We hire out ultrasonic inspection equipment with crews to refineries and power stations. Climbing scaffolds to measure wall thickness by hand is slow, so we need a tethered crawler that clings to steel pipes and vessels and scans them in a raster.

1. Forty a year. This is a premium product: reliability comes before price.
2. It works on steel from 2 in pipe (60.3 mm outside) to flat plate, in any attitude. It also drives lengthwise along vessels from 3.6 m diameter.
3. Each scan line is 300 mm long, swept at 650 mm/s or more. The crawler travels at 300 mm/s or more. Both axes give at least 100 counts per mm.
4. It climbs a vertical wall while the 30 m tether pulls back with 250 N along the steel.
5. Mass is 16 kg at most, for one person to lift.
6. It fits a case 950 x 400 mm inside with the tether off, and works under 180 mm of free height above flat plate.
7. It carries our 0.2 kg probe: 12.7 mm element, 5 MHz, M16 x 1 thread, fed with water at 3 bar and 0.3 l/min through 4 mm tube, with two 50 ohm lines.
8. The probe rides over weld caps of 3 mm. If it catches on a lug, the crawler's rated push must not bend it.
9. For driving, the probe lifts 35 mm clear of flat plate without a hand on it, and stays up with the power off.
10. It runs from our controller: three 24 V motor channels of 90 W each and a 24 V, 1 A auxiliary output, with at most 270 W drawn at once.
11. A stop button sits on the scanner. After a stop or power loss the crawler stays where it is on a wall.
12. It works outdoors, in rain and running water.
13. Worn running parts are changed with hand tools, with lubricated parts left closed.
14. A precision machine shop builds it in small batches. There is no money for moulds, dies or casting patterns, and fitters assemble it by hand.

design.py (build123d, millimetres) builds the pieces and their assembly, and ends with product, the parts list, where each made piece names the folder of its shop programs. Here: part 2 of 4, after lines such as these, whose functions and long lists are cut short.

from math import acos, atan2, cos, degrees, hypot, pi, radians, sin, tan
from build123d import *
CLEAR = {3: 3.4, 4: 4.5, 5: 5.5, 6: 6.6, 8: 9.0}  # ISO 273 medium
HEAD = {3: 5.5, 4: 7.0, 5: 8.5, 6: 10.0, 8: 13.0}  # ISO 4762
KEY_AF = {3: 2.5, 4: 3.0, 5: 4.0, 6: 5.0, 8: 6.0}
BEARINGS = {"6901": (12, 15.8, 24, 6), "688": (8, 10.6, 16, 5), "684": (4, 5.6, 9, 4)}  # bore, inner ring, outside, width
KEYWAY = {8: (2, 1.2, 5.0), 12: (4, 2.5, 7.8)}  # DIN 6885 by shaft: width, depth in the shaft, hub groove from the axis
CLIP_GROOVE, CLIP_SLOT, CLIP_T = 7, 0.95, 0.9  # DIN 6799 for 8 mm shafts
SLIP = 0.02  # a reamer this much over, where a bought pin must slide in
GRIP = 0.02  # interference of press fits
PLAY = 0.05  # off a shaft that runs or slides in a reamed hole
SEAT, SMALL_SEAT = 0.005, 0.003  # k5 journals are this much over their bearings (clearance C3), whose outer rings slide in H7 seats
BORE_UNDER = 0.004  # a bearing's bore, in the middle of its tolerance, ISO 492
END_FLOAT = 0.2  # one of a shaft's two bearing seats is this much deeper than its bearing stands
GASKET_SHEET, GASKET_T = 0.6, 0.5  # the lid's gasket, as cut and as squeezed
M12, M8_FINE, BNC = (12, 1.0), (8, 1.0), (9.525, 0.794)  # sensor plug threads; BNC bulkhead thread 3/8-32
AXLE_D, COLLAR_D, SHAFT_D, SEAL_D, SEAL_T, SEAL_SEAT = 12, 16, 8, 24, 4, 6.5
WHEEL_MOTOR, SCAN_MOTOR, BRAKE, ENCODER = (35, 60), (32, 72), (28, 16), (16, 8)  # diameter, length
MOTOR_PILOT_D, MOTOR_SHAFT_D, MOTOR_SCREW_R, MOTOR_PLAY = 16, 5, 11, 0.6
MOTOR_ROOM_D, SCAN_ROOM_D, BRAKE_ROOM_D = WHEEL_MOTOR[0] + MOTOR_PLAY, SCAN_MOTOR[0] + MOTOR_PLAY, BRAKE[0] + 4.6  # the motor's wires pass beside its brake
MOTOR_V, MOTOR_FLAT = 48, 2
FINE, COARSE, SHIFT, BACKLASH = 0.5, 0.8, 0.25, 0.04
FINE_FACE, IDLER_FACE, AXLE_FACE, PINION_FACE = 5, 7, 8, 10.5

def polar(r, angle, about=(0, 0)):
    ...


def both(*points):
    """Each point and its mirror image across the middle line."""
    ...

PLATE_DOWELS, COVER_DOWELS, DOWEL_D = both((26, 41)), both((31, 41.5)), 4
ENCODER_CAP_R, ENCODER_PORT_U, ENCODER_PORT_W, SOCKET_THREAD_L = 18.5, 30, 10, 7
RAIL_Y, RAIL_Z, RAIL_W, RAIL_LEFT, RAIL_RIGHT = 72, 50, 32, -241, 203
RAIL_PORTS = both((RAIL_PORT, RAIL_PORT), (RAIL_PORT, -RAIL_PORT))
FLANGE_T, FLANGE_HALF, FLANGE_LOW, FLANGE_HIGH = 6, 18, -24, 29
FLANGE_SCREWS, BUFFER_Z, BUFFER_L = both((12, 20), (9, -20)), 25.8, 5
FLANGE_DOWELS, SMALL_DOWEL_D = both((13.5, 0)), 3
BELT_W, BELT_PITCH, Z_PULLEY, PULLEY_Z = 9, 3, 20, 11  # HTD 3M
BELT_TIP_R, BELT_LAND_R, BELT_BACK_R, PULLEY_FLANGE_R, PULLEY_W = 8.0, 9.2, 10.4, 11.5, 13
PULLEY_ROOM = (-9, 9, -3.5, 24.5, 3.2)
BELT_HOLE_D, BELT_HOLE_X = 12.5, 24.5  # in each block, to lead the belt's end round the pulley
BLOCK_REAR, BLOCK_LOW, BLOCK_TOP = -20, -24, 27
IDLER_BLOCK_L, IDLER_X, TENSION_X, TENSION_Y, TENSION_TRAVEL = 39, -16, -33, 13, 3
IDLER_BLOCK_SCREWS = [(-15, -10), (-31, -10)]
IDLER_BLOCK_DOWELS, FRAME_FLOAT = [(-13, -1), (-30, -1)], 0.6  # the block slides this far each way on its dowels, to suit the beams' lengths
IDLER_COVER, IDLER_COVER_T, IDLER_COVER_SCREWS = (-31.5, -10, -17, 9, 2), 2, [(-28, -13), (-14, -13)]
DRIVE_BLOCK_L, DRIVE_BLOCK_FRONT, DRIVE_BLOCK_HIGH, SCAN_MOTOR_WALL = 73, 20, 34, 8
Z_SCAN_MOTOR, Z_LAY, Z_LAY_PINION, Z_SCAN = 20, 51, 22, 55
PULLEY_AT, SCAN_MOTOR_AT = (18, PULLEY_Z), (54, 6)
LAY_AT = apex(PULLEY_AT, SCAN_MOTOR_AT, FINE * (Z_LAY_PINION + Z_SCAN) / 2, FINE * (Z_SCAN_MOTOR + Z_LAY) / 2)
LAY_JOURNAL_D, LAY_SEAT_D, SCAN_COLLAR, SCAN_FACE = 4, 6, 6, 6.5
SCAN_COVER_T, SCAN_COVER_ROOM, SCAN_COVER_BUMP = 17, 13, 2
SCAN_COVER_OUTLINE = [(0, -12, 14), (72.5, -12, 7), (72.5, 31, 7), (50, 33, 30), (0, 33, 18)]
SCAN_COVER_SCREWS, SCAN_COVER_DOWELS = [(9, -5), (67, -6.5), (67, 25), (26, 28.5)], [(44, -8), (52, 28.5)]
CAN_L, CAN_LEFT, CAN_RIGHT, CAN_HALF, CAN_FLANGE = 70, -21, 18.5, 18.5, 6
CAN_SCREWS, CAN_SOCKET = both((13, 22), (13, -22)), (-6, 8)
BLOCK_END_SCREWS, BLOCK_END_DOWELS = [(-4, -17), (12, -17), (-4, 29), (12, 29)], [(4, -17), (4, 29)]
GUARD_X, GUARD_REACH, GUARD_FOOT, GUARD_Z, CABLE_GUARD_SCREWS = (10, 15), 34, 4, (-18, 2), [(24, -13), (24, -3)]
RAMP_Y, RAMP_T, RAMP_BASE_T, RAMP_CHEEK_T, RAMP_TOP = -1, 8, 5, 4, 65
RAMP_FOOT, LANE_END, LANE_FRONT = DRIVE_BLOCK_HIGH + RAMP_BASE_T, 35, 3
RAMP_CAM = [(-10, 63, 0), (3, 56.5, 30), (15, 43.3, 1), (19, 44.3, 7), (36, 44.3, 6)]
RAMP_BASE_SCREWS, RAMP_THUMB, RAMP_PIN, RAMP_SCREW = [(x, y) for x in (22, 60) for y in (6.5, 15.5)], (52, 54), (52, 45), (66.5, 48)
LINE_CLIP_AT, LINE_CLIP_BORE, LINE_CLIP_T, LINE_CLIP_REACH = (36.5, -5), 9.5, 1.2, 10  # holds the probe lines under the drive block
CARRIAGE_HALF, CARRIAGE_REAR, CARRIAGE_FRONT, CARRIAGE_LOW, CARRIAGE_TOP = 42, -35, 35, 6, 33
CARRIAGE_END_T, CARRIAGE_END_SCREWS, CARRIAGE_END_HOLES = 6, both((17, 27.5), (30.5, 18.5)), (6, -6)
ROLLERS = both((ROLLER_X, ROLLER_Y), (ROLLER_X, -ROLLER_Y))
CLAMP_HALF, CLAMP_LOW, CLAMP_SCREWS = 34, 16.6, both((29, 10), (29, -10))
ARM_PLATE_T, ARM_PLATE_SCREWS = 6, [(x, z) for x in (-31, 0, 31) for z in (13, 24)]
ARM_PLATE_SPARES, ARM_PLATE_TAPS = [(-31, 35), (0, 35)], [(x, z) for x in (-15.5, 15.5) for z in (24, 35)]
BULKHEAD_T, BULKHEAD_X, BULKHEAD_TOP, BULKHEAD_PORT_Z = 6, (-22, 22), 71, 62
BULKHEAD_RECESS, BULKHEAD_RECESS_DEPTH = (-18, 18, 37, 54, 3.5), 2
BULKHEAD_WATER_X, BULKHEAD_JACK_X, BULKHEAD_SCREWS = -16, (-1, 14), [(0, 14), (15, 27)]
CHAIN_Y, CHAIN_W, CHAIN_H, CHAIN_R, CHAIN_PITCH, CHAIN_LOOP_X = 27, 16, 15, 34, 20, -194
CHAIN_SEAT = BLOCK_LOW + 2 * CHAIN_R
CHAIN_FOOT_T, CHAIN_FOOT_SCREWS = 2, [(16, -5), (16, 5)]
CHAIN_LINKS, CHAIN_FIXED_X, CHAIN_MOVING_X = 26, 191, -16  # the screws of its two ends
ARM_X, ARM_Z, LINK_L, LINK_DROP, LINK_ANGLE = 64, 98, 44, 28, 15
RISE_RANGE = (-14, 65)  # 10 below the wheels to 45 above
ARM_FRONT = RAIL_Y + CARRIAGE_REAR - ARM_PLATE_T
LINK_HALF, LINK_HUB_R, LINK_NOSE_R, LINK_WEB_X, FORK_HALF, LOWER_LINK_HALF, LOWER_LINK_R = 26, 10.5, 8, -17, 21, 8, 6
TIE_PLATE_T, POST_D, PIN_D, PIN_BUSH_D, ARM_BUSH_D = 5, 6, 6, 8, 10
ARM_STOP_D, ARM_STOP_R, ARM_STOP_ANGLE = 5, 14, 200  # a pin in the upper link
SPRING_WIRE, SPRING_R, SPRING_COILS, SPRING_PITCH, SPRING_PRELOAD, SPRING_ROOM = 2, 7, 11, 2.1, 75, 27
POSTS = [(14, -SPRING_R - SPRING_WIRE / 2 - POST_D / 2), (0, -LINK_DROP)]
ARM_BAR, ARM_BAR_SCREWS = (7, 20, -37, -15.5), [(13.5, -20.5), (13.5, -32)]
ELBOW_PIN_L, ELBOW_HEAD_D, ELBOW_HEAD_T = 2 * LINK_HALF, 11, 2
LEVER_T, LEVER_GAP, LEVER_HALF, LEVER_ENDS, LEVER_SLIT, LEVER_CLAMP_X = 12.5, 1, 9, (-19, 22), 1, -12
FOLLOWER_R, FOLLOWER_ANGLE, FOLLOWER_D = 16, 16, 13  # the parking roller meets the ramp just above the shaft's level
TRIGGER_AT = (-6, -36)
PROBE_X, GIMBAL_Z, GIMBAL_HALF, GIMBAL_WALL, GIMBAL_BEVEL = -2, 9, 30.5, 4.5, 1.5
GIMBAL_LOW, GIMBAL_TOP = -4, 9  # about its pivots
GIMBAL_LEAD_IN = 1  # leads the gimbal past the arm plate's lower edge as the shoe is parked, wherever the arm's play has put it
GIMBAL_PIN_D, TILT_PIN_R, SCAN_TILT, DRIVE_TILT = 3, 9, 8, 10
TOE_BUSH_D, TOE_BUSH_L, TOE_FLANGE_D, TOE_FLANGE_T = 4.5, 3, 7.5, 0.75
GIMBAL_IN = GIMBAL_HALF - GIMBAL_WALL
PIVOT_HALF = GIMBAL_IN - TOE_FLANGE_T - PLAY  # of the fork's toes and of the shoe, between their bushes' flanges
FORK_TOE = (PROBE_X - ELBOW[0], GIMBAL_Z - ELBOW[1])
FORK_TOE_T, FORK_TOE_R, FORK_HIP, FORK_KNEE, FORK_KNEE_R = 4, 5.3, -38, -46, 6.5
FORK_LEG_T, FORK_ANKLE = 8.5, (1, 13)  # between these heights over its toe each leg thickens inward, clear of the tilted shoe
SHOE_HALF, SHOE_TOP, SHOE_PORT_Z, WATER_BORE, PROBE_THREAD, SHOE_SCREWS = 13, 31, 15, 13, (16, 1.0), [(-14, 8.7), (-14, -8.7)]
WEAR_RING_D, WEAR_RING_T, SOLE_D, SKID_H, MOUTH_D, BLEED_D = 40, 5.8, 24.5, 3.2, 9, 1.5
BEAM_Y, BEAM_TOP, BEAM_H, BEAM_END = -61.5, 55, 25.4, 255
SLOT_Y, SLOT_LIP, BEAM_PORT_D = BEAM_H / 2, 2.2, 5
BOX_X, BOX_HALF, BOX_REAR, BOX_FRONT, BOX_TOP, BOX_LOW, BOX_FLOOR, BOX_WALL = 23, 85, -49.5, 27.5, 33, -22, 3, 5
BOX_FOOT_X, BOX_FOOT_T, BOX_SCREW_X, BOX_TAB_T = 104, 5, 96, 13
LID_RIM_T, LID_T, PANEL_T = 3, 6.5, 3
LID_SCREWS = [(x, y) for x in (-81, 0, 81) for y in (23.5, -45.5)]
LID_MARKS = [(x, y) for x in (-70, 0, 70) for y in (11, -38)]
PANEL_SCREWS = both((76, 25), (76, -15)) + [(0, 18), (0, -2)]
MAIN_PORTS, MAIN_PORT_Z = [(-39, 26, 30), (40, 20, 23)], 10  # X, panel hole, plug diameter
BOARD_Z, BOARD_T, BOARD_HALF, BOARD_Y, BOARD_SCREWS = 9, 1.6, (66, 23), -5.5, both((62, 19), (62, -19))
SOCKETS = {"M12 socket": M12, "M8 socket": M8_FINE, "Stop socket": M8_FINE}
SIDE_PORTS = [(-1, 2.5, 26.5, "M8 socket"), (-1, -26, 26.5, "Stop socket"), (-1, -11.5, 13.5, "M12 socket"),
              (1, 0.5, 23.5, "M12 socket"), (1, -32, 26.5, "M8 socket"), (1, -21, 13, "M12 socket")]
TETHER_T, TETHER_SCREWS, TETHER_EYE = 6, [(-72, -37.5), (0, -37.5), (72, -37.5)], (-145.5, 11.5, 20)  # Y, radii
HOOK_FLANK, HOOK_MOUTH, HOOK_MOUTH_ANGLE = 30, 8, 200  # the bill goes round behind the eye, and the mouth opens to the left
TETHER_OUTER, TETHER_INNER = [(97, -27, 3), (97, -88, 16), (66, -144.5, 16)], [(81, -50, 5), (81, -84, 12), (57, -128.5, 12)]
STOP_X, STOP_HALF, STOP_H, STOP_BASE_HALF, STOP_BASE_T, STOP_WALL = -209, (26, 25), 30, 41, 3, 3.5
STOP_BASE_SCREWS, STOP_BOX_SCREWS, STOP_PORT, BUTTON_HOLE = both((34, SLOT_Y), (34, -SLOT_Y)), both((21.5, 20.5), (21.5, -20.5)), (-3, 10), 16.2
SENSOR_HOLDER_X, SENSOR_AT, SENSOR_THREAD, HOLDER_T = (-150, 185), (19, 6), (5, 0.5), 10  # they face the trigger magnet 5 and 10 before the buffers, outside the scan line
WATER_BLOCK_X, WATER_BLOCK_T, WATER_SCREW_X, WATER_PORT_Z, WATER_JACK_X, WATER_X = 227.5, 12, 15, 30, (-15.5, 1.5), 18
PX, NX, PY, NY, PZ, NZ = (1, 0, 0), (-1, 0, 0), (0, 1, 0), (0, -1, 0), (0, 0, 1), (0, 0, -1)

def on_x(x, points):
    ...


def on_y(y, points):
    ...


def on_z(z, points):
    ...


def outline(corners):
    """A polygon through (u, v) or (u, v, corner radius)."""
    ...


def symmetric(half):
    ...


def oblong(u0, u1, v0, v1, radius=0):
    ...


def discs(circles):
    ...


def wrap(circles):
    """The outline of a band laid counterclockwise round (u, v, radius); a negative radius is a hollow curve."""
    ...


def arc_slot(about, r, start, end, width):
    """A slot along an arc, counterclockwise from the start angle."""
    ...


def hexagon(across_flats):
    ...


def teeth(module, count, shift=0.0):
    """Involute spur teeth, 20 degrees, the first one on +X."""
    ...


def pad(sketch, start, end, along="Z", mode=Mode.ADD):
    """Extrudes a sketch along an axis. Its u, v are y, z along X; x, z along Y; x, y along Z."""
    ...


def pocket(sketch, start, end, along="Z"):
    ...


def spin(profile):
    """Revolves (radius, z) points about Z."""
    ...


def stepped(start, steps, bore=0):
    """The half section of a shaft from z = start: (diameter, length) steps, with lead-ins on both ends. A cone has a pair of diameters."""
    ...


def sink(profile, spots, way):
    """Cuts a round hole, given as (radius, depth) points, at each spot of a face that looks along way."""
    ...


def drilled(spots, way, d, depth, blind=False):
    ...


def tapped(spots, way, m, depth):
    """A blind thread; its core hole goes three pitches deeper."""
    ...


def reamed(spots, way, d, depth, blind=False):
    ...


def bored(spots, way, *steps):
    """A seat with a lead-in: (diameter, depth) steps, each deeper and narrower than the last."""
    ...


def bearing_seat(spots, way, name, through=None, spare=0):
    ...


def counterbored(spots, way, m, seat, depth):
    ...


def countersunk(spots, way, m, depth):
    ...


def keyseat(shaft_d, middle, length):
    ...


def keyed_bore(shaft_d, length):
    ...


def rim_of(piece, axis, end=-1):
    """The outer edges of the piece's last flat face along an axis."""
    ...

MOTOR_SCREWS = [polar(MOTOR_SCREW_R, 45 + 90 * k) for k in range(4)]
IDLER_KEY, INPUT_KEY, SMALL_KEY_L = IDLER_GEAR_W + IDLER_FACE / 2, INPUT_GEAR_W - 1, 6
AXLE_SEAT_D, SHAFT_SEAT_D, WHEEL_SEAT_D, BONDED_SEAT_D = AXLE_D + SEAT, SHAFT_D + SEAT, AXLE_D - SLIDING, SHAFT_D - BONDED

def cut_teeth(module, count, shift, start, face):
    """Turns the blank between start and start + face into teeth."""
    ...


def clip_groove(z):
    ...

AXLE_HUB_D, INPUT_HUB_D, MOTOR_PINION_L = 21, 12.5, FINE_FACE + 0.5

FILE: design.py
def make_rail_flange():
    """X across the rail, Y up, Z away from the rail's end."""
    with BuildPart() as flange:
        pad(symmetric([(6, FLANGE_HIGH, 3), (FLANGE_HALF, 24, 4), (FLANGE_HALF, -14, 4), (13, FLANGE_LOW, 4)]), 0, FLANGE_T)
        for low, high in ((PULLEY_Z + 7, PULLEY_Z + 11.4), (PULLEY_Z - 11.4, PULLEY_Z - 7)):  # both runs of the belt
            pocket(oblong(-6, 6, low, high, 1.6), 0, FLANGE_T)
        countersunk(on_z(FLANGE_T, RAIL_PORTS), PZ, 4, FLANGE_T)
        drilled(on_z(FLANGE_T, FLANGE_SCREWS), PZ, CLEAR[4], FLANGE_T)
        reamed(on_z(FLANGE_T, FLANGE_DOWELS), PZ, SMALL_DOWEL_D + SLIP, FLANGE_T)
    return flange.part


def make_idler_block():
    with BuildPart() as block:
        pad(outline([(-IDLER_BLOCK_L, BLOCK_LOW, 3), (0, BLOCK_LOW, 0), (0, BLOCK_TOP, 0), (TENSION_X, BLOCK_TOP, 1.5), (TENSION_X, 3, 6),
                     (-IDLER_BLOCK_L, -3, 3)]), BLOCK_REAR, FLANGE_HALF, "Y")  # its step lets a spanner down to the tension bolts
        chamfer(rim_of(block, Axis.Y), 0.8)
        pocket(oblong(*PULLEY_ROOM[:3], 23.5, PULLEY_ROOM[4]), IDLER_X - TENSION_TRAVEL - PULLEY_FLANGE_R - 0.5, 0, "X")
        pocket(wrap([(IDLER_X + side * TENSION_TRAVEL, PULLEY_Z, SHAFT_D / 2 + 0.05) for side in (-1, 1)]), BLOCK_REAR, FLANGE_HALF, "Y")
        drilled(on_x(TENSION_X, both((TENSION_Y, PULLEY_Z))), NX, CLEAR[3], IDLER_X - TENSION_X)
        drilled(on_y(FLANGE_HALF, IDLER_BLOCK_SCREWS), PY, 10, 5.5)
        drilled(on_y(FLANGE_HALF, IDLER_BLOCK_SCREWS), PY, 5 + 2 * FRAME_FLOAT, FLANGE_HALF - BLOCK_REAR)
        pocket(wrap([(x + side * FRAME_FLOAT, z, (DOWEL_D + PLAY) / 2) for (x, z), side in zip(IDLER_BLOCK_DOWELS, (1, -1))]), BLOCK_REAR, BLOCK_REAR + 4.5, "Y")
        tapped(on_x(0, FLANGE_SCREWS), PX, 4, 7.5)
        reamed(on_x(0, FLANGE_DOWELS), PX, SMALL_DOWEL_D - GRIP, 5, blind=True)
        drilled([(-BELT_HOLE_X, 0, BLOCK_TOP)], PZ, BELT_HOLE_D, 7)
        tapped(on_z(BLOCK_TOP, IDLER_COVER_SCREWS), PZ, 3, 7)
    return block.part


def make_idler_cover():
    """Shuts the belt hole in the idler block's top."""
    with BuildPart() as cover:
        pad(oblong(*IDLER_COVER), 0, IDLER_COVER_T)
        drilled(on_z(IDLER_COVER_T, IDLER_COVER_SCREWS), PZ, CLEAR[3], IDLER_COVER_T)
    return cover.part


IDLER_AXLE_D, IDLER_AXLE_L = SHAFT_D - PLAY, 35


def make_idler_axle():  # two bolts pull it along its slot to tension the belt
    with BuildPart() as axle:
        spin(stepped(-IDLER_AXLE_L / 2, [(IDLER_AXLE_D, IDLER_AXLE_L)]))
        drilled([(SHAFT_D / 2, 0, z) for z in (TENSION_Y, -TENSION_Y)], PX, 3, SHAFT_D)  # M3
    return axle.part


def make_drive_block():
    front, (motor_x, motor_z) = DRIVE_BLOCK_FRONT, SCAN_MOTOR_AT
    with BuildPart() as block:
        pad(outline([(0, BLOCK_LOW, 0), (DRIVE_BLOCK_L, BLOCK_LOW, 0), (DRIVE_BLOCK_L, DRIVE_BLOCK_HIGH, 0), (0, DRIVE_BLOCK_HIGH, 4)]), BLOCK_REAR, front, "Y")
        pocket(oblong(-10, LANE_END, BLOCK_REAR - 10, LANE_FRONT, 3.5), BLOCK_TOP, DRIVE_BLOCK_HIGH)  # lane of the parking roller
        pocket(oblong(*PULLEY_ROOM), 0, PULLEY_AT[0] + 13, "X")
        drilled([(BELT_HOLE_X, 0, BLOCK_LOW)], NZ, BELT_HOLE_D, -BLOCK_LOW)  # it also drains the pulley's room
        bored(on_y(BLOCK_REAR, [SCAN_MOTOR_AT]), NY, (SCAN_ROOM_D, front - SCAN_MOTOR_WALL - BLOCK_REAR), (MOTOR_PILOT_D, front - BLOCK_REAR))
        countersunk([(motor_x + x, front, motor_z + z) for x, z in MOTOR_SCREWS], PY, 3, SCAN_MOTOR_WALL)
        bearing_seat(on_y(front, [PULLEY_AT]), PY, "688", through=front)
        bearing_seat(on_y(BLOCK_REAR, [PULLEY_AT]), NY, "688", through=-BLOCK_REAR, spare=END_FLOAT)
        bearing_seat(on_y(front, [LAY_AT]), PY, "684")
        tapped(on_y(front, SCAN_COVER_SCREWS), PY, 3, 8.5)
        reamed(on_y(front, SCAN_COVER_DOWELS), PY, SMALL_DOWEL_D - GRIP, 5, blind=True)
        tapped([(motor_x + x, BLOCK_REAR, motor_z + z) for x, z in CAN_SCREWS] + on_y(BLOCK_REAR, CABLE_GUARD_SCREWS), NY, 3, 7.5)
        tapped(on_x(0, FLANGE_SCREWS), NX, 4, 7.5)
        reamed(on_x(0, FLANGE_DOWELS), NX, SMALL_DOWEL_D - GRIP, 5, blind=True)
        tapped(on_x(DRIVE_BLOCK_L, BLOCK_END_SCREWS), PX, 4, 10.5)
        reamed(on_x(DRIVE_BLOCK_L, BLOCK_END_DOWELS), PX, DOWEL_D - GRIP, 6, blind=True)
        tapped(on_z(DRIVE_BLOCK_HIGH, RAMP_BASE_SCREWS), PZ, 3, 6)
        tapped(on_z(BLOCK_LOW, CHAIN_FOOT_SCREWS + [LINE_CLIP_AT]), NZ, 3, 7)
    return block.part


CHAIN_SCREW = (CHAIN_FIXED_X - RAIL_RIGHT - FLANGE_T, CHAIN_Y)


def make_chain_foot():  # holds the chain's fixed end under the drive block
    x, y = CHAIN_SCREW
    with BuildPart() as foot:
        pad(outline([(9, -10, 3), (21, -10, 3), (21, 7, 5), (x + 6, y + 7, 5), (x - 6, y + 7, 3), (x - 6, y - 7, 5), (9, 2, 5)]), -CHAIN_FOOT_T, 0)
        drilled(on_z(0, CHAIN_FOOT_SCREWS + [CHAIN_SCREW]), PZ, CLEAR[3], CHAIN_FOOT_T)
    return foot.part


def make_scan_gear_cover():
    """Y = 0 on the drive block's front face."""
    with BuildPart() as cover:
        pad(outline(SCAN_COVER_OUTLINE), 0, SCAN_COVER_T, "Y")
        fillet(rim_of(cover, Axis.Y), 2)
        pad(discs([(*LAY_AT, 11)]), SCAN_COVER_T, SCAN_COVER_T + SCAN_COVER_BUMP, "Y")
        chamfer(rim_of(cover, Axis.Y), 1.5)
        pocket(discs([(*PULLEY_AT, 15.3), (*LAY_AT, 14.3), (*SCAN_MOTOR_AT, 8)]), 0, SCAN_COVER_ROOM, "Y")
        drilled(on_y(0, [PULLEY_AT]), NY, 16, SCAN_COVER_T - 1.5)
        bearing_seat(on_y(SCAN_COVER_ROOM, [LAY_AT]), NY, "684", spare=END_FLOAT)
        counterbored(on_y(SCAN_COVER_T, SCAN_COVER_SCREWS), PY, 3, 3, SCAN_COVER_T)
        reamed(on_y(0, SCAN_COVER_DOWELS), NY, SMALL_DOWEL_D + SLIP, 6, blind=True)
    return cover.part


def make_scan_motor_housing():
    """About the motor's axis, Y = 0 on the drive block's rear face."""
    with BuildPart() as can:
        pad(oblong(CAN_LEFT, CAN_RIGHT, -CAN_HALF, CAN_HALF, 3), -CAN_L, -CAN_FLANGE, "Y")
        chamfer(rim_of(can, Axis.Y, 0), 1.5)
        pad(oblong(CAN_LEFT, CAN_RIGHT, -25.5, 25.5, 3), -CAN_FLANGE, 0, "Y")
        drilled([(0, 0, 0)], PY, SCAN_ROOM_D, CAN_L - 7)
        for k in range(-2, 3):  # cooling fins
            pocket(oblong(4 - CAN_L, -12, 6 * k - 1.7, 6 * k + 1.7, 1.65), CAN_LEFT, CAN_LEFT + 2.5, "X")
        drilled(on_y(0, CAN_SCREWS), PY, CLEAR[3], CAN_FLANGE)
        drilled(on_y(-CAN_L, [CAN_SOCKET]), NY, M12[0], 7)  # M12 x 1 socket
    return can.part


# The scan shafts have Z = 0 on the drive block's front face.
PULLEY_SHAFT_START = BLOCK_REAR - DRIVE_BLOCK_FRONT - 3
PULLEY_SEAT_D, PULLEY_SEAT_L, PULLEY_KEY_L = SHAFT_D - 0.01, DRIVE_BLOCK_FRONT - BLOCK_REAR - 2 * BEARINGS["688"][3], 12  # eased between the journals
PULLEY_SHAFT_STEPS = [(SHAFT_SEAT_D, 8), (PULLEY_SEAT_D, PULLEY_SEAT_L), (SHAFT_SEAT_D, 5), (10.5, SCAN_COLLAR), (SHAFT_SEAT_D, SCAN_FACE + 2.5)]
PULLEY_CLIPS = (BLOCK_REAR - DRIVE_BLOCK_FRONT - 0.5 - CLIP_SLOT, SCAN_COLLAR + SCAN_FACE)
SCAN_KEY, LAY_PINION_FACE = SCAN_COLLAR + SCAN_FACE / 2, SCAN_FACE + 0.5
LAY_STEPS = [(LAY_JOURNAL_D + SMALL_SEAT, 4), (5.4, 0.5), (LAY_SEAT_D + GRIP, FINE_FACE), (FINE * (Z_LAY_PINION + 2), LAY_PINION_FACE), (5.4, 0.5),
             (LAY_JOURNAL_D + SMALL_SEAT, 4)]
LAY_START, LAY_PINION_Z = -4, FINE_FACE + 0.5


def make_pulley_shaft():
    with BuildPart() as shaft:
        spin(stepped(PULLEY_SHAFT_START, PULLEY_SHAFT_STEPS))
        for z in PULLEY_CLIPS:
            clip_groove(z)
        keyseat(SHAFT_D, SCAN_KEY, SMALL_KEY_L)
        keyseat(SHAFT_D, -DRIVE_BLOCK_FRONT, PULLEY_KEY_L)
    return shaft.part


SPACER_L, SPACER_BORE = (PULLEY_SEAT_L - PULLEY_W) / 2, 8.1
SPACER_STEPS = [(10.5, SPACER_L)]


def make_pulley_spacer():  # between the drive pulley and each bearing's inner ring
    with BuildPart() as spacer:
        spin(stepped(0, SPACER_STEPS, bore=SPACER_BORE))
    return spacer.part


def make_scan_gear():
    with BuildPart() as gear:
        pad(teeth(FINE, Z_SCAN), 0, SCAN_FACE)
        keyed_bore(SHAFT_D, SCAN_FACE)
    return gear.part


def make_lay_shaft():
    with BuildPart() as shaft:
        spin(stepped(LAY_START, LAY_STEPS))
        cut_teeth(FINE, Z_LAY_PINION, 0, LAY_PINION_Z, LAY_PINION_FACE)
    return shaft.part


def make_lay_gear():
    with BuildPart() as gear:
        pad(teeth(FINE, Z_LAY), 0, FINE_FACE)
        reamed([(0, 0, FINE_FACE)], PZ, LAY_SEAT_D, FINE_FACE)
    return gear.part


def make_cable_guard():
    """Keeps the probe lines off the arm; Y = 0 on the drive block's rear face."""
    left, right = GUARD_X
    with BuildPart() as guard:
        pad(outline([(left, 0, 0), (left, -GUARD_REACH, 1.5), (right, -GUARD_REACH, 1.5), (right, -GUARD_FOOT, 3.5), (30, -GUARD_FOOT, 1.5), (30, 0, 0)]),
            *GUARD_Z)
        drilled(on_y(0, CABLE_GUARD_SCREWS), PY, CLEAR[3], GUARD_FOOT)
    return guard.part


def make_parking_ramp():
    """Presses the arm's roller down in the over-travel, which lifts the shoe; its tail bears on the bracket's base."""
    with BuildPart() as ramp:
        pad(outline(RAMP_CAM + [(46, RAMP_FOOT, 6), (69, RAMP_FOOT, 3), (74, 57, 0), (74, RAMP_TOP, 1), (RAMP_CAM[0][0], RAMP_TOP, 1)]), -RAMP_T, 0, "Y")
        drilled(on_y(0, [RAMP_THUMB]), PY, 4, RAMP_T)  # M4
        drilled(on_y(0, [RAMP_SCREW]), PY, 3, RAMP_T)  # M3
        reamed(on_y(0, [RAMP_PIN]), PY, DOWEL_D + SLIP, RAMP_T)
    return ramp.part


RAMP_SLOT_REAR = RAMP_Y - RAMP_T - 0.2


def make_ramp_bracket():
    """A base with a cheek on each side of the ramp."""
    base, foot, front, rear = DRIVE_BLOCK_HIGH, RAMP_FOOT, DRIVE_BLOCK_FRONT - 1, RAMP_SLOT_REAR - RAMP_CHEEK_T
    with BuildPart() as bracket:
        pad(oblong(14, 72, base, foot), LANE_FRONT, front, "Y")
        pad(oblong(LANE_END, 72, base, foot), rear, LANE_FRONT, "Y")
        root = [(38, foot, 3.5), (LANE_END, foot, 0), (LANE_END, base, 0), (72, base, 0)]
        pad(outline(root + [(72, 52, 4), (57, 61, 7), (45, 61, 6)]), RAMP_Y, RAMP_Y + RAMP_CHEEK_T, "Y")
        pad(outline(root + [(72, foot, 0), (66, foot, 3.5), (RAMP_PIN[0], 53, 6)]), rear, RAMP_SLOT_REAR, "Y")
        drilled(on_z(foot, RAMP_BASE_SCREWS), PZ, CLEAR[3], RAMP_BASE_T)
        drilled(on_y(RAMP_Y, [RAMP_THUMB]), NY, CLEAR[4], RAMP_CHEEK_T)
        drilled(on_y(RAMP_Y, [RAMP_SCREW]), NY, CLEAR[3], RAMP_CHEEK_T)
        reamed(on_y(rear, [RAMP_PIN]), NY, DOWEL_D - GRIP, RAMP_Y + RAMP_CHEEK_T - rear)
    return bracket.part


# ---------------------------------------------------------------- carriage
BELT_BACK_Z, BELT_LAND_Z = PULLEY_Z + BELT_BACK_R, PULLEY_Z + BELT_LAND_R
STUD_SEAT, BODY_HALF, TUNNEL_HALF = 6, CARRIAGE_HALF - CARRIAGE_END_T, RAIL_W / 2 + 1


def make_carriage():
    with BuildPart() as carriage:
        pad(oblong(-BODY_HALF, BODY_HALF, CARRIAGE_REAR, CARRIAGE_FRONT), CARRIAGE_LOW, CARRIAGE_TOP)
        chamfer(rim_of(carriage, Axis.Z), 0.8)
        pocket(oblong(-BODY_HALF, BODY_HALF, -TUNNEL_HALF, TUNNEL_HALF), CARRIAGE_LOW, BELT_BACK_Z)
        for left, right, rear in ((-17, 9, 20), (-17, -5, -32), (5, 17, -32)):  # save weight
            pocket(oblong(left, right, rear, rear + 12, 5.5), CARRIAGE_LOW, CARRIAGE_TOP - 3)
        counterbored(on_z(CARRIAGE_TOP, ROLLERS), PZ, 5, STUD_SEAT, CARRIAGE_TOP - CARRIAGE_LOW)
        counterbored(on_z(CARRIAGE_TOP, CLAMP_SCREWS), PZ, 3, 4.2, CARRIAGE_TOP - BELT_BACK_Z)
        tapped(on_z(CARRIAGE_TOP, BULKHEAD_SCREWS), PZ, 4, 7)
        tapped(on_y(CARRIAGE_REAR, ARM_PLATE_SCREWS), NY, 4, 11.5)
        for side in (1, -1):
            tapped(on_x(side * BODY_HALF, CARRIAGE_END_SCREWS), (side, 0, 0), 3, 6)
    return carriage.part


def make_carriage_end():
    """Shuts the carriage's tunnel round rail and belt, and meets the buffer; X = 0 on the carriage."""
    with BuildPart() as plate:
        pad(oblong(CARRIAGE_REAR, CARRIAGE_FRONT, CARRIAGE_LOW, CARRIAGE_TOP, 1), 0, CARRIAGE_END_T, "X")
        pocket(oblong(-TUNNEL_HALF, TUNNEL_HALF, 0, TUNNEL_HALF, 2.1), 0, CARRIAGE_END_T, "X")
        pocket(oblong(-6.5, 6.5, 0, BELT_BACK_Z + 0.8, 2.1), 0, CARRIAGE_END_T, "X")
        counterbored(on_x(CARRIAGE_END_T, CARRIAGE_END_SCREWS), PX, 3, 3, CARRIAGE_END_T)
        tapped([(CARRIAGE_END_T / 2, y, CARRIAGE_TOP) for y in CARRIAGE_END_HOLES], PZ, 3, 5)
    return plate.part


def make_belt_clamp():  # its grooves take the teeth of both belt ends
    with BuildPart() as clamp:
        pad(oblong(-CLAMP_HALF, CLAMP_HALF, -14, 14, 3), CLAMP_LOW, BELT_BACK_Z)
        pocket(oblong(-CLAMP_HALF, CLAMP_HALF, -6.5, 6.5), BELT_LAND_Z, BELT_BACK_Z)
        for k in range(-10, 11):
            pocket(wrap([(BELT_PITCH * k, y, 1.05) for y in (-5, 5)]), PULLEY_Z + BELT_TIP_R - 0.1, BELT_LAND_Z)
        drilled(on_z(BELT_BACK_Z, CLAMP_SCREWS), PZ, 3, BELT_BACK_Z - CLAMP_LOW)  # M3
    return clamp.part


def make_bulkhead():
    """Takes the chain's moving end, two coaxial jacks and the water union."""
    left, right = BULKHEAD_X
    with BuildPart() as bulkhead:
        pad(oblong(left, right, 0, CARRIAGE_FRONT - 1), CARRIAGE_TOP, CHAIN_SEAT)
        pad(outline([(left, CARRIAGE_TOP, 0), (right, CARRIAGE_TOP, 0), (right, BULKHEAD_TOP, 5), (left, BULKHEAD_TOP, 5)]), 0, BULKHEAD_T, "Y")
        pocket(oblong(*BULKHEAD_RECESS), 0, BULKHEAD_RECESS_DEPTH, "Y")
        drilled([(x, 0, BULKHEAD_PORT_Z) for x in BULKHEAD_JACK_X], NY, BNC[0], BULKHEAD_T)
        drilled([(BULKHEAD_WATER_X, 0, BULKHEAD_PORT_Z)], NY, 5, BULKHEAD_T)  # M5
        counterbored(on_z(CHAIN_SEAT, BULKHEAD_SCREWS), PZ, 4, 4.5, CHAIN_SEAT - CARRIAGE_TOP)
        tapped([(CHAIN_MOVING_X, CHAIN_Y, CHAIN_SEAT)], PZ, 3, 7)
    return bulkhead.part


# ---------------------------------------------------------------- probe arm
ARM_AT, ARM_STOP_AT = (ARM_X, ARM_Z - RAIL_Z), polar(ARM_STOP_R, ARM_STOP_ANGLE)


def on_arm_plate(points):
    """Points of the carriage, on the arm plate's rear face."""
    return [(x - ARM_AT[0], 0, z - ARM_AT[1]) for x, z in points]


def make_arm_plate():
    """About the arm's shaft, Y = 0 on the plate's rear face."""
    left, low = -ARM_X - CARRIAGE_HALF, CARRIAGE_LOW + 1 - ARM_AT[1]
    with BuildPart() as plate:
        pad(outline([(left, low, 3), (ARM_BAR[1], low, 6), (ARM_BAR[1], 13, 8), (-20, 13, 8), (-36, -2, 8), (left, -2, 3)]), 0, ARM_PLATE_T, "Y")
        reamed([(0, 0, 0)], NY, ARM_BUSH_D, ARM_PLATE_T)
        pocket(arc_slot((0, 0), ARM_STOP_R, *(ARM_STOP_ANGLE + LINK_ANGLE - a for a in RISE_RANGE[::-1]), ARM_STOP_D + 0.1), 0, ARM_PLATE_T,
               "Y")  # its ends stop the arm
        countersunk(on_arm_plate(ARM_PLATE_SCREWS + ARM_PLATE_SPARES), NY, 4, ARM_PLATE_T)
        drilled(on_arm_plate(ARM_PLATE_TAPS), NY, 3, ARM_PLATE_T)  # M3
        countersunk(on_y(ARM_PLATE_T, POSTS), PY, 3, ARM_PLATE_T)
        countersunk(on_y(ARM_PLATE_T, ARM_BAR_SCREWS), PY, 5, ARM_PLATE_T)
    return plate.part


def make_tie_plate():
    """Carries the far end of the arm's shaft, and the magnet for the end sensors."""
    with BuildPart() as plate:
        pad(wrap([(0, 0, 9), (*TRIGGER_AT, 5), (*ARM_BAR_SCREWS[1], 6), (*POSTS[0], 6)]), -TIE_PLATE_T, 0, "Y")
        reamed([(0, 0, 0)], PY, ARM_BUSH_D, TIE_PLATE_T)
        countersunk(on_y(-TIE_PLATE_T, POSTS), NY, 3, TIE_PLATE_T)
        countersunk(on_y(-TIE_PLATE_T, ARM_BAR_SCREWS), NY, 4, TIE_PLATE_T)
        drilled(on_y(-TIE_PLATE_T, [TRIGGER_AT]), NY, 6.1, 3)
    return plate.part


POST_L, POST_THREAD, POST_JOURNAL_D = ARM_FRONT + LINK_HALF + 1 + END_FLOAT, (3, 8.5), POST_D - 0.01


def make_arm_post():
    with BuildPart() as post:
        spin(stepped(0, [(POST_JOURNAL_D, POST_L)]))
        tapped([(0, 0, POST_L)], PZ, *POST_THREAD)
        tapped([(0, 0, 0)], NZ, *POST_THREAD)
    return post.part


def make_arm_bar():
    with BuildPart() as bar:
        pad(oblong(*ARM_BAR), -POST_L, 0, "Y")
        tapped(on_y(0, ARM_BAR_SCREWS), PY, 5, 12)
        tapped(on_y(-POST_L, ARM_BAR_SCREWS), NY, 4, 12.5)
    return bar.part


# The arm's shaft lies along Z, which is the product's y.
LEVER_Y = ARM_FRONT + ARM_PLATE_T + LEVER_GAP
ARM_SHAFT_START, ARM_JOURNAL_D, LINK_SCREW_Y = -LINK_HALF - 1 - TIE_PLATE_T, SHAFT_D - 0.03, 20
ARM_SHAFT_STEPS = [(ARM_JOURNAL_D, LINK_HALF - ARM_SHAFT_START), (12, ARM_FRONT - 1.1 - LINK_HALF), (ARM_JOURNAL_D, LEVER_Y + LEVER_T - ARM_FRONT + 1.1)]

LEVER_CLAMP_SCREWS, LEVER_CROSS_SCREW = [(LEVER_CLAMP_X, y, LEVER_HALF) for y in (3, LEVER_T - 3)], (0, LEVER_T / 2, LEVER_HALF)
ARM_SHAFT_SCREWS = (-LINK_SCREW_Y, LINK_SCREW_Y, LEVER_Y + LEVER_CROSS_SCREW[1])


def make_arm_shaft():
    with BuildPart() as shaft:
        spin(stepped(ARM_SHAFT_START, ARM_SHAFT_STEPS))
        drilled([(SHAFT_D / 2, 0, y) for y in ARM_SHAFT_SCREWS], PX, 3, SHAFT_D)  # M3
    return shaft.part


def make_upper_link():
    """Points along -X from the arm's shaft; the spring lies under its roof."""
    with BuildPart() as link:
        pad(wrap([(0, 0, LINK_HUB_R), (-LINK_L + 10, LINK_HUB_R - 6, 6), (-LINK_L, 0, LINK_NOSE_R), (-LINK_L + 10, 6 - LINK_HUB_R, 6)]), -LINK_HALF, LINK_HALF,
            "Y")
        pocket(oblong(-LINK_L - 20, LINK_WEB_X, -FORK_HALF - 0.2, FORK_HALF + 0.2, 3.5), -LINK_HUB_R, LINK_HUB_R)
        pocket(oblong(-12, 20, -SPRING_ROOM / 2, SPRING_ROOM / 2, 3.5), -LINK_HUB_R, SPRING_R + 1.5)
        reamed([(0, LINK_HALF, 0)], PY, SHAFT_D, 2 * LINK_HALF)
        reamed([(-LINK_L, LINK_HALF, 0)], PY, PIN_D - GRIP, 2 * LINK_HALF)
        counterbored([(0, y, LINK_HUB_R) for y in (LINK_SCREW_Y, -LINK_SCREW_Y)], PZ, 3, 3, LINK_HUB_R)
        reamed(on_y(LINK_HALF, [ARM_STOP_AT]), PY, ARM_STOP_D - GRIP, 7, blind=True)
        drilled([(LINK_WEB_X, -SPRING_COILS * SPRING_PITCH / 2, 1.25 - SPRING_R - SPRING_WIRE / 2)], NX, 2.5, 9)  # the spring's leg
    return link.part


ELBOW_PIN_STEPS = [(PIN_D, ELBOW_PIN_L), (ELBOW_HEAD_D, ELBOW_HEAD_T)]


def make_elbow_pin():
    """Pressed through both ears of the upper link; Z = 0 under its head."""
    with BuildPart() as pin:
        spin(stepped(-ELBOW_PIN_L, ELBOW_PIN_STEPS))
    return pin.part


def make_lower_link():
    with BuildPart() as link:
        pad(wrap([(0, 0, LOWER_LINK_R), (-LINK_L, 0, LOWER_LINK_R)]), -LOWER_LINK_HALF, LOWER_LINK_HALF, "Y")
        reamed([(x, LOWER_LINK_HALF, 0) for x in (0, -LINK_L)], PY, PIN_BUSH_D, 2 * LOWER_LINK_HALF)
    return link.part


FOLLOWER_AT = polar(FOLLOWER_R, FOLLOWER_ANGLE - LINK_ANGLE)


def make_parking_lever():
    """Lies like the upper link, Y = 0 on its rear face. A cross screw clocks it on the shaft, and two screws draw its slit shut."""
    with BuildPart() as lever:
        pad(oblong(*LEVER_ENDS, -LEVER_HALF, LEVER_HALF, 3), 0, LEVER_T, "Y")
        reamed([(0, 0, 0)], NY, SHAFT_D, LEVER_T)
        drilled(on_y(LEVER_T, [FOLLOWER_AT]), PY, 4, LEVER_T)  # M4
        drilled(LEVER_CLAMP_SCREWS + [LEVER_CROSS_SCREW], PZ, CLEAR[3], LEVER_HALF)
        drilled(LEVER_CLAMP_SCREWS, PZ, 3, 2 * LEVER_HALF)  # M3
        pocket(oblong(LEVER_ENDS[0], 0, -LEVER_SLIT / 2, LEVER_SLIT / 2), 0, LEVER_T, "Y")
    return lever.part


STUD_L, STUD_BORE, ROLLER_SLEEVE_L = 12, 4.2, RAMP_T + 1
STUD_STEPS = [(8, STUD_L)]


def make_roller_stud():
    """Stands the parking roller off its lever; an M4 screw runs through both."""
    with BuildPart() as stud:
        spin(stepped(0, STUD_STEPS, bore=STUD_BORE))
    return stud.part


SPRING_LEGS = (18, 20)


def make_arm_spring():
    half, r = SPRING_COILS * SPRING_PITCH / 2, SPRING_WIRE / 2
    with BuildPart() as spring:
        pad(discs([(0, 0, SPRING_R + r)]), -half - r, half + r, "Y")
        pocket(discs([(0, 0, SPRING_R - r)]), -half - r, half + r, "Y")
        for y, angle, way, length in ((-half, 270 + LINK_ANGLE, -90, SPRING_LEGS[0]), (half, 270, 90, SPRING_LEGS[1])):
            (x, z), (dx, dz) = polar(SPRING_R, angle), polar(1, angle + way)
            with BuildSketch(Plane(origin=(x, y, z), z_dir=(dx, 0, dz))):
                Circle(r - 0.01)
            extrude(amount=length)
    return spring.part


ARBOR_STEPS, ARBOR_BORE = [(11, SPRING_ROOM - 0.4)], 8.2


def make_spring_arbor():
    with BuildPart() as arbor:
        spin(stepped(0, ARBOR_STEPS, bore=ARBOR_BORE))
    return arbor.part


def tilt_hole(angle):
    """A stop pin's hole whose play is this angle each way."""
    return round(GIMBAL_PIN_D + 4 * TILT_PIN_R * sin(radians(angle / 2)), 1)


def make_probe_fork():
    toe_x, toe_z = FORK_TOE
    toe_in, leg_in = PIVOT_HALF - FORK_TOE_T, PIVOT_HALF - FORK_LEG_T
    between_legs = symmetric([(leg_in, FORK_KNEE, 7), (leg_in, toe_z + FORK_ANKLE[1], 10), (toe_in, toe_z + FORK_ANKLE[0], 10), (toe_in, toe_z - 15, 0)])
    with BuildPart() as fork:
        pad(wrap([(0, 0, LINK_NOSE_R), (-10 - FORK_KNEE_R, FORK_KNEE + 2, -10), (toe_x - 4, toe_z + 11, -5.5), (toe_x - TILT_PIN_R, toe_z, FORK_TOE_R),
                  (toe_x, toe_z, FORK_TOE_R), (0, FORK_KNEE, FORK_KNEE_R)]), -PIVOT_HALF, PIVOT_HALF, "Y")
        for cheek in ((FORK_HALF, PIVOT_HALF), (-PIVOT_HALF, -FORK_HALF)):  # above its hips it goes between the upper link's ears
            pocket(oblong(-20, 20, FORK_HIP, 20), *cheek, "Y")
        pocket(between_legs, toe_x - 20, 10, "X")
        pocket(oblong(-LOWER_LINK_HALF - 0.3, LOWER_LINK_HALF + 0.3, FORK_KNEE - 10, -LINK_NOSE_R - 0.5, 3.5), -20, 10, "X")
        reamed([(0, FORK_HALF, 0)], PY, PIN_BUSH_D, 2 * FORK_HALF)
        reamed([(0, FORK_HALF, -LINK_DROP)], PY, PIN_D - GRIP, 2 * FORK_HALF)
        reamed([(toe_x, PIVOT_HALF, toe_z)], PY, TOE_BUSH_D, 2 * PIVOT_HALF)
        drilled([(toe_x - TILT_PIN_R, PIVOT_HALF, toe_z)], PY, tilt_hole(SCAN_TILT), FORK_LEG_T)
    return fork.part


# Pivots and one stop for each tilt: where each screw's slot lies, and the way it looks
SHOE_PIVOTS = [((GIMBAL_HALF, 0, 0), PX), ((-GIMBAL_HALF, 0, 0), NX), ((GIMBAL_HALF, TILT_PIN_R, 0), PX)]
FORK_PIVOTS = [((0, GIMBAL_HALF, 0), PY), ((0, -GIMBAL_HALF, 0), NY), ((-TILT_PIN_R, GIMBAL_HALF, 0), PY)]


def make_gimbal_frame():
    with BuildPart() as frame:
        pad(oblong(-GIMBAL_HALF, GIMBAL_HALF, -GIMBAL_HALF, GIMBAL_HALF, 7), GIMBAL_LOW, GIMBAL_TOP)
        chamfer(rim_of(frame, Axis.Z, 0), GIMBAL_BEVEL)
        chamfer(rim_of(frame, Axis.Z), GIMBAL_LEAD_IN)
        pocket(oblong(-GIMBAL_IN, GIMBAL_IN, -GIMBAL_IN, GIMBAL_IN, 3.2), GIMBAL_LOW, GIMBAL_TOP)
        for spot, way in SHOE_PIVOTS + FORK_PIVOTS:
            drilled([spot], way, 4, GIMBAL_WALL)  # M4
    return frame.part


PIVOT_PIN_D, PIVOT_PIN_L, PIVOT_SLOT = GIMBAL_PIN_D - 0.01, 4.5, (1, 1.2)  # the slot's width and depth
PIVOT_SCREW_L = PIVOT_PIN_L + GIMBAL_WALL
PIVOT_SCREW_STEPS = [(PIVOT_PIN_D, PIVOT_PIN_L), ((PIVOT_PIN_D, 4), 0.5), (4, GIMBAL_WALL - 0.5)]


def make_pivot_screw():  # a slotted M4 screw with a pin for its tip; with three out, the shoe or the gimbal comes off
    width, depth = PIVOT_SLOT
    with BuildPart() as screw:
        spin(stepped(-PIVOT_SCREW_L, PIVOT_SCREW_STEPS))
        pocket(oblong(-3, 3, -width / 2, width / 2), -depth, 0)
    return screw.part


SHOE_LOW, SHOE_RING_Z, SHOE_FLANGE, SHOE_FLANGE_HALF, SHOE_PORT_X = GIMBAL_LOW, WEAR_RING_T - GIMBAL_Z, 5.6, 15, -17


def make_water_shoe():
    """Holds the water column between transducer and steel."""
    with BuildPart() as shoe:
        pad(oblong(-PIVOT_HALF, PIVOT_HALF, -SHOE_FLANGE_HALF, SHOE_FLANGE_HALF, 2), SHOE_LOW, SHOE_FLANGE)
        pad(outline([(SHOE_PORT_X, -SHOE_HALF, 0), (SHOE_HALF, -SHOE_HALF, 12), (SHOE_HALF, SHOE_HALF, 12), (SHOE_PORT_X, SHOE_HALF, 0)]), SHOE_FLANGE,
            SHOE_TOP)
        for x, y in SHOE_SCREWS:  # a scallop for each screw of the wear ring
            pocket(oblong(x - 10, x + 3.3, *sorted((y - 3.3 * y / abs(y), 2 * y)), 3.2), SHOE_FLANGE, SHOE_TOP)
        drilled(on_z(SHOE_FLANGE, SHOE_SCREWS), PZ, CLEAR[3], SHOE_FLANGE - SHOE_LOW)
        sink([(PROBE_THREAD[0] / 2, 0), (PROBE_THREAD[0] / 2, 10), (7.5, 10), (7.5, 13), (WATER_BORE / 2, 13), (WATER_BORE / 2, SHOE_TOP - SHOE_LOW)],
             [(0, 0, SHOE_TOP)], PZ)  # M16 x 1
        pocket(discs([(0, 0, WEAR_RING_D / 2 + 0.1)]), SHOE_LOW, SHOE_RING_Z)
        drilled([(SHOE_PORT_X, 0, SHOE_PORT_Z)], NX, 5, -SHOE_PORT_X - 5)  # M5 water inlet, just under the transducer's face
        drilled([(SHOE_HALF, 0, SHOE_TOP - 12)], PX, BLEED_D, SHOE_HALF - 6)  # lets the air out from under that face
        for side in (1, -1):
            reamed([(side * PIVOT_HALF, 0, 0)], (side, 0, 0), TOE_BUSH_D, 4, blind=True)
        drilled([(PIVOT_HALF, TILT_PIN_R, 0)], PX, tilt_hole(DRIVE_TILT), 4.2, blind=True)
    return shoe.part


WEAR_RING_STEPS = [((SOLE_D, WEAR_RING_D), SKID_H), (WEAR_RING_D, WEAR_RING_T - SKID_H)]


def make_wear_ring():
    with BuildPart() as ring:
        spin(stepped(0, WEAR_RING_STEPS, bore=MOUTH_D))
        drilled(on_z(WEAR_RING_T, SHOE_SCREWS), PZ, 3, WEAR_RING_T)  # M3
    return ring.part


# ---------------------------------------------------------------- boxes on the rear beam
def box_room():
    side = BOX_HALF - BOX_WALL
    return symmetric([(3, 19, 4), (9, 24, 4), (70, 24, 4), (side, 14, 4), (side, -36, 4), (side - 6, -42, 4), (9, -42, 4), (3, -38, 4)])


def make_junction_box():
    tab = -BEAM_H - BOX_TAB_T
    with BuildPart() as box:
        pad(outline([(-BOX_HALF, BOX_REAR, 0), (BOX_HALF, BOX_REAR, 0), (BOX_HALF, BOX_FRONT, 4), (-BOX_HALF, BOX_FRONT, 4)]), 0, BOX_TOP)
        pad(symmetric([(BOX_FOOT_X, BOX_FRONT, 8), (BOX_FOOT_X, 4, 5), (BOX_HALF, 4, 5.5), (BOX_HALF, -4, 0)]), 0, BOX_FOOT_T)
        pad(oblong(-BOX_HALF, BOX_HALF, BOX_REAR, -BEAM_H), BOX_LOW, 0)
        pad(symmetric([(BOX_FOOT_X, -BEAM_H, 0), (BOX_FOOT_X, tab, 1), (BOX_HALF, tab, 5.5), (BOX_HALF, BOX_REAR, 0)]), BOX_LOW, -3)
        pocket(box_room(), BOX_FLOOR, BOX_TOP)
        for side in (1, -1):  # saves weight
            pocket(oblong(side * 7, side * 64, BOX_REAR + 4, -BEAM_H - 4, 6.5), BOX_LOW, -10)
        for x, y in BOARD_SCREWS:
            pad(oblong(x - 4, x + 4, BOARD_Y + y - 4, BOARD_Y + y + 4, 3.5), BOX_FLOOR, BOARD_Z)
        tapped([(x, BOARD_Y + y, BOARD_Z) for x, y in BOARD_SCREWS], PZ, 3, 5.5)
        tapped(on_z(BOX_TOP, LID_SCREWS), PZ, 3, 8)
        for x, hole, _ in MAIN_PORTS:
            drilled([(x, BOX_REAR, MAIN_PORT_Z)], NY, hole + 9, 18)
        tapped(on_y(BOX_REAR, PANEL_SCREWS), NY, 3, 6)
        for side, y, z, name in SIDE_PORTS:
            drilled([(side * BOX_HALF, y, z)], (side, 0, 0), SOCKETS[name][0], SOCKET_THREAD_L)
        drilled(both((BOX_SCREW_X, SLOT_Y, BOX_FOOT_T)), PZ, CLEAR[5], BOX_FOOT_T)
        counterbored(both((BOX_SCREW_X, tab, -SLOT_Y)), NY, 5, 4, BOX_TAB_T)
        tapped(on_z(BOX_LOW, TETHER_SCREWS), NZ, 5, 12)
    return box.part


def lid_outline():
    return oblong(-BOX_HALF, BOX_HALF, BOX_REAR - PANEL_T, BOX_FRONT, 4)


def make_box_lid():
    with BuildPart() as lid:
        pad(lid_outline(), 0, LID_T)
        for x, y in LID_SCREWS:  # a scallop for each screw head
            out = (5 * (x > 0) - 5 * (x < 0), 8 if y > 0 else -8)
            pocket(oblong(min(x, x + out[0]) - 3.6, max(x, x + out[0]) + 3.6, min(y, y + out[1]) - 3.6, max(y, y + out[1]) + 3.6, 3.5), LID_RIM_T, LID_T)
        fillet(rim_of(lid, Axis.Z), 2)
        pocket(box_room(), 0, LID_T - 3)
        drilled(on_z(LID_T, LID_MARKS), PZ, 3, 2)
        drilled(on_z(LID_RIM_T, LID_SCREWS), PZ, CLEAR[3], LID_RIM_T)
    return lid.part


def make_lid_gasket():
    with BuildPart() as gasket:
        pad(lid_outline(), 0, GASKET_SHEET)
        pocket(box_room(), 0, GASKET_SHEET)
        drilled(on_z(GASKET_SHEET, LID_SCREWS), PZ, CLEAR[3], GASKET_SHEET)
    return gasket.part


def make_connector_panel():
    with BuildPart() as panel:
        pad(symmetric([(10, BOX_TOP - 7, 8), (19, BOX_TOP, 8), (BOX_HALF - 2, BOX_TOP, 3), (BOX_HALF - 2, BOX_LOW, 3)]), -PANEL_T, 0, "Y")
        for x, hole, _ in MAIN_PORTS:
            drilled([(x, 0, MAIN_PORT_Z)], PY, hole + 0.4, PANEL_T)
        countersunk(on_y(-PANEL_T, PANEL_SCREWS), NY, 3, PANEL_T)
    return panel.part


def make_distribution_board():
    with BuildPart() as board:
        pad(oblong(-BOARD_HALF[0], BOARD_HALF[0], -BOARD_HALF[1], BOARD_HALF[1]), 0, BOARD_T)
        drilled(on_z(BOARD_T, BOARD_SCREWS), PZ, 3.2, BOARD_T)
    return board.part


def make_tether_bracket():
    eye_y, eye_r, ring_r = TETHER_EYE
    eye, rear_y = (0, eye_y), TETHER_OUTER[-1][1]
    root_x = (ring_r + (rear_y - eye_y) * sin(radians(HOOK_FLANK))) / cos(radians(HOOK_FLANK))
    with BuildPart() as bracket:
        pad(symmetric(TETHER_OUTER + [(root_x, rear_y, 12), (*polar(ring_r, -HOOK_FLANK, eye), 0)]), 0, TETHER_T)
        pad(discs([(*eye, ring_r)]), 0, TETHER_T)
        pocket(symmetric(TETHER_INNER), 0, TETHER_T)
        drilled(on_z(TETHER_T, [eye]), PZ, 2 * eye_r, TETHER_T)
        pocket(wrap([(*eye, HOOK_MOUTH / 2), (*polar(2 * ring_r, HOOK_MOUTH_ANGLE, eye), HOOK_MOUTH / 2)]), 0, TETHER_T)
        fillet(bracket.edges(Select.NEW).filter_by(Axis.Z), 1)
        countersunk(on_z(0, TETHER_SCREWS), NZ, 5, TETHER_T)  # flush heads clear the crown of a 3.6 m vessel
    return bracket.part


def make_stop_box():
    (x, y), inner = STOP_HALF, (STOP_HALF[0] - STOP_WALL, STOP_HALF[1] - STOP_WALL)
    with BuildPart() as box:
        pad(oblong(-x, x, -y, y, 4), 0, STOP_H)
        fillet(rim_of(box, Axis.Z), 2)
        pocket(symmetric([(inner[0] - 9, inner[1], 5.5), (inner[0], inner[1] - 9, 5.5), (inner[0], 9 - inner[1], 5.5), (inner[0] - 9, -inner[1], 5.5)]), 0,
               STOP_H - 3)
        drilled([(0, 0, STOP_H)], PZ, BUTTON_HOLE, 3)
        drilled(on_y(-y, [STOP_PORT]), NY, M8_FINE[0], STOP_WALL)  # M8 x 1 socket
        tapped(on_z(0, STOP_BOX_SCREWS), NZ, 3, 8.5)
    return box.part


def make_stop_base():
    with BuildPart() as base:
        pad(symmetric([(STOP_HALF[0], BEAM_H, 4), (STOP_BASE_HALF, 19, 5), (STOP_BASE_HALF, -19, 5), (STOP_HALF[0], -BEAM_H, 4)]), 0, STOP_BASE_T)
        drilled(on_z(STOP_BASE_T, STOP_BASE_SCREWS), PZ, CLEAR[5], STOP_BASE_T)
        countersunk(on_z(0, STOP_BOX_SCREWS), NZ, 3, STOP_BASE_T)
    return base.part


def make_sensor_holder():
    """About its screw; a tongue in the beam's slot keeps it square."""
    with BuildPart() as holder:
        pad(oblong(-17, 26, -8, SLOT_Y, 2), 0, HOLDER_T)
        chamfer(rim_of(holder, Axis.Z), 0.8)
        pad(oblong(-15, 24, -3.1, 3.1, 2), -1.5, 0)
        counterbored([(0, 0, HOLDER_T)], PZ, 5, 5, HOLDER_T + 1.5)
        drilled(on_y(SLOT_Y, [SENSOR_AT]), PY, SENSOR_THREAD[0], SLOT_Y + 8)  # M5 x 0.5
    return holder.part


def make_water_block():
    """About the slot in the beam's rear face."""
    with BuildPart() as block:
        pad(oblong(-24.5, 24.5, -10, 40, 5), -WATER_BLOCK_T, 0, "Y")
        for side in (1, -1):  # a scallop for each screw head
            pocket(oblong(side * (WATER_SCREW_X - 6.5), side * 35, -20, 6.5, 6.2), -WATER_BLOCK_T, 3 - WATER_BLOCK_T, "Y")
        chamfer(rim_of(block, Axis.Y, 0), 1)
        drilled(on_y(0, both((WATER_SCREW_X, 0))), PY, CLEAR[5], WATER_BLOCK_T)
        drilled([(x, 0, WATER_PORT_Z) for x in WATER_JACK_X], PY, BNC[0], WATER_BLOCK_T)
        drilled([(WATER_X, 0, WATER_PORT_Z)], PY, 5, WATER_BLOCK_T)  # M5, a barb from each side
    return block.part


# ---------------------------------------------------------------- bought parts
def turned(*steps, start=0, bore=0):
    """A round part from (diameter, length) steps."""
    with BuildPart() as piece:
        z = start
        for d, length in steps:
            pad(discs([(0, 0, d / 2)]), z, z + length)
            z += length
        if bore:
            drilled([(0, 0, z)], PZ, bore, z - start)
    return piece.part


def ring(bore, outside, length):
    return turned((outside, length), bore=bore)


def shank(m, length):
    return [(m / 2, 0.12 * m - length), (0.38 * m, -length), (0, -length)]


def cap_screw(m, length):
    r = HEAD[m] / 2
    with BuildPart() as screw:
        spin([(0, m), (0.9 * r, m), (r, 0.9 * m), (r, 0), (m / 2, 0), *shank(m, length)])
        pocket(hexagon(KEY_AF[m]), 0.45 * m, m)
    return screw.part


def flat_screw(m, length):
    with BuildPart() as screw:
        spin([(0, 0), (1.12 * m, 0), (m / 2, -0.62 * m), *shank(m, length)])
        pocket(hexagon({3: 2, 4: 2.5, 5: 3}[m]), -0.44 * m, 0)
    return screw.part


def button_screw(m, length):
    with BuildPart() as screw:
        spin([(0, 0.55 * m), (0.38 * m, 0.55 * m), (0.86 * m, 0.22 * m), (0.95 * m, 0.08 * m), (0.95 * m, 0), (m / 2, 0), *shank(m, length)])
        pocket(hexagon({3: 2, 4: 2.5, 5: 3}[m]), 0.15 * m, 0.55 * m)
    return screw.part


def hex_bolt(m, length):
    with BuildPart() as bolt:
        spin([(0, 0), (m / 2, 0), *shank(m, length)])
        pad(hexagon(HEAD[m]), 0, 2 * m / 3)
    return bolt.part


def dowel(d, length):
    with BuildPart() as pin:
        pad(discs([(0, 0, d / 2)]), 0, length)
        chamfer(pin.edges().filter_by(GeomType.CIRCLE), d / 10)
    return pin.part


def inner_ring(name):
    bore, shoulder, _, width = BEARINGS[name]
    return ring(bore - BORE_UNDER, shoulder, width)


def outer_ring(name):
    _, shoulder, outside, width = BEARINGS[name]
    with BuildPart() as race:
        shield, edge = shoulder / 2 + 0.05, outside / 2 - 0.19 * (outside - shoulder)
        spin([(shield, 0.3), (edge, 0.3), (edge, 0), (outside / 2, 0), (outside / 2, width), (edge, width), (edge, width - 0.3), (shield, width - 0.3)])
    return race.part


def key(shaft_d, length):
    """A parallel key as it lies in its shaft, along Z."""
    width, depth, _ = KEYWAY[shaft_d]
    with BuildPart() as bar:
        pad(wrap([(0, side * (length - width) / 2, width / 2) for side in (-1, 1)]), shaft_d / 2 - depth, shaft_d / 2 - depth + width, "X")
    return bar.part


def e_clip():
    with BuildPart() as clip:
        add(ring(CLIP_GROOVE, 2 * CLIP_GROOVE, CLIP_T))
        pocket(outline([(0, -2.95), (3, -2.95), (8, -4.4), (8, 4.4), (3, 2.95), (0, 2.95)]), 0, CLIP_T)
    return clip.part


def lip_seal():
    with BuildPart() as seal:
        spin([(SEAL_D / 2, 0), (SEAL_D / 2, SEAL_T), (SEAL_D / 2 - 1.2, SEAL_T), (SEAL_D / 2 - 1.2, 1.2), (9.4, 1.2), (9, 3.4), (COLLAR_D / 2, 3.4),
              (COLLAR_D / 2, 2.6), (8.6, 0)])
    return seal.part


def flange_bush(bore, outside, flange, length, thickness=1):
    """Its flange lies above Z = 0."""
    return turned((outside, length - thickness), (flange, thickness), start=thickness - length, bore=bore)


def motor_case(size, *behind):
    """Z = 0 on the mounting face."""
    length = size[1]
    with BuildPart() as case:
        add(turned(*behind, size, (MOTOR_PILOT_D - 0.02, 1.5), start=-length - sum(step[1] for step in behind)))
        drilled([(0, 0, 1.5)], PZ, MOTOR_SHAFT_D + 0.05, length + 1.5)
        drilled(on_z(0, MOTOR_SCREWS), PZ, 3, 6)
    return case.part


def wheel_brake():
    """On the wheel motor's back, with the encoder behind it. Springs put it on, and 24 V lifts it"""
    with BuildPart() as brake:
        add(turned(ENCODER, BRAKE, start=-WHEEL_MOTOR[1] - BRAKE[1] - ENCODER[1]))
        drilled([(0, 0, -WHEEL_MOTOR[1])], PZ, MOTOR_SHAFT_D + 0.05, BRAKE[1])
    return brake.part


def motor_shaft(inside, length):
    with BuildPart() as shaft:
        add(turned((MOTOR_SHAFT_D, inside - 0.1 + length), start=0.1 - inside))
        pocket(oblong(MOTOR_FLAT, 3, -3, 3), length - MOTOR_PINION_L, length)
    return shaft.part


def toothed_pulley(bore, keyed=False):
    with BuildPart() as pulley:
        flange = (PULLEY_W - BELT_W - 1) / 2
        add(turned((2 * PULLEY_FLANGE_R, flange), (2 * BELT_LAND_R, BELT_W + 1), (2 * PULLEY_FLANGE_R, flange), start=-PULLEY_W / 2, bore=bore))
        pocket(discs([(*polar(BELT_LAND_R - 0.25, 360 * (k + 0.5) / Z_PULLEY), 1) for k in range(Z_PULLEY)]), -(BELT_W + 1) / 2, (BELT_W + 1) / 2)
        if keyed:
            width, _, reach = KEYWAY[SHAFT_D]
            pocket(oblong(0, reach, -width / 2, width / 2), -PULLEY_W / 2, PULLEY_W / 2)
    return pulley.part
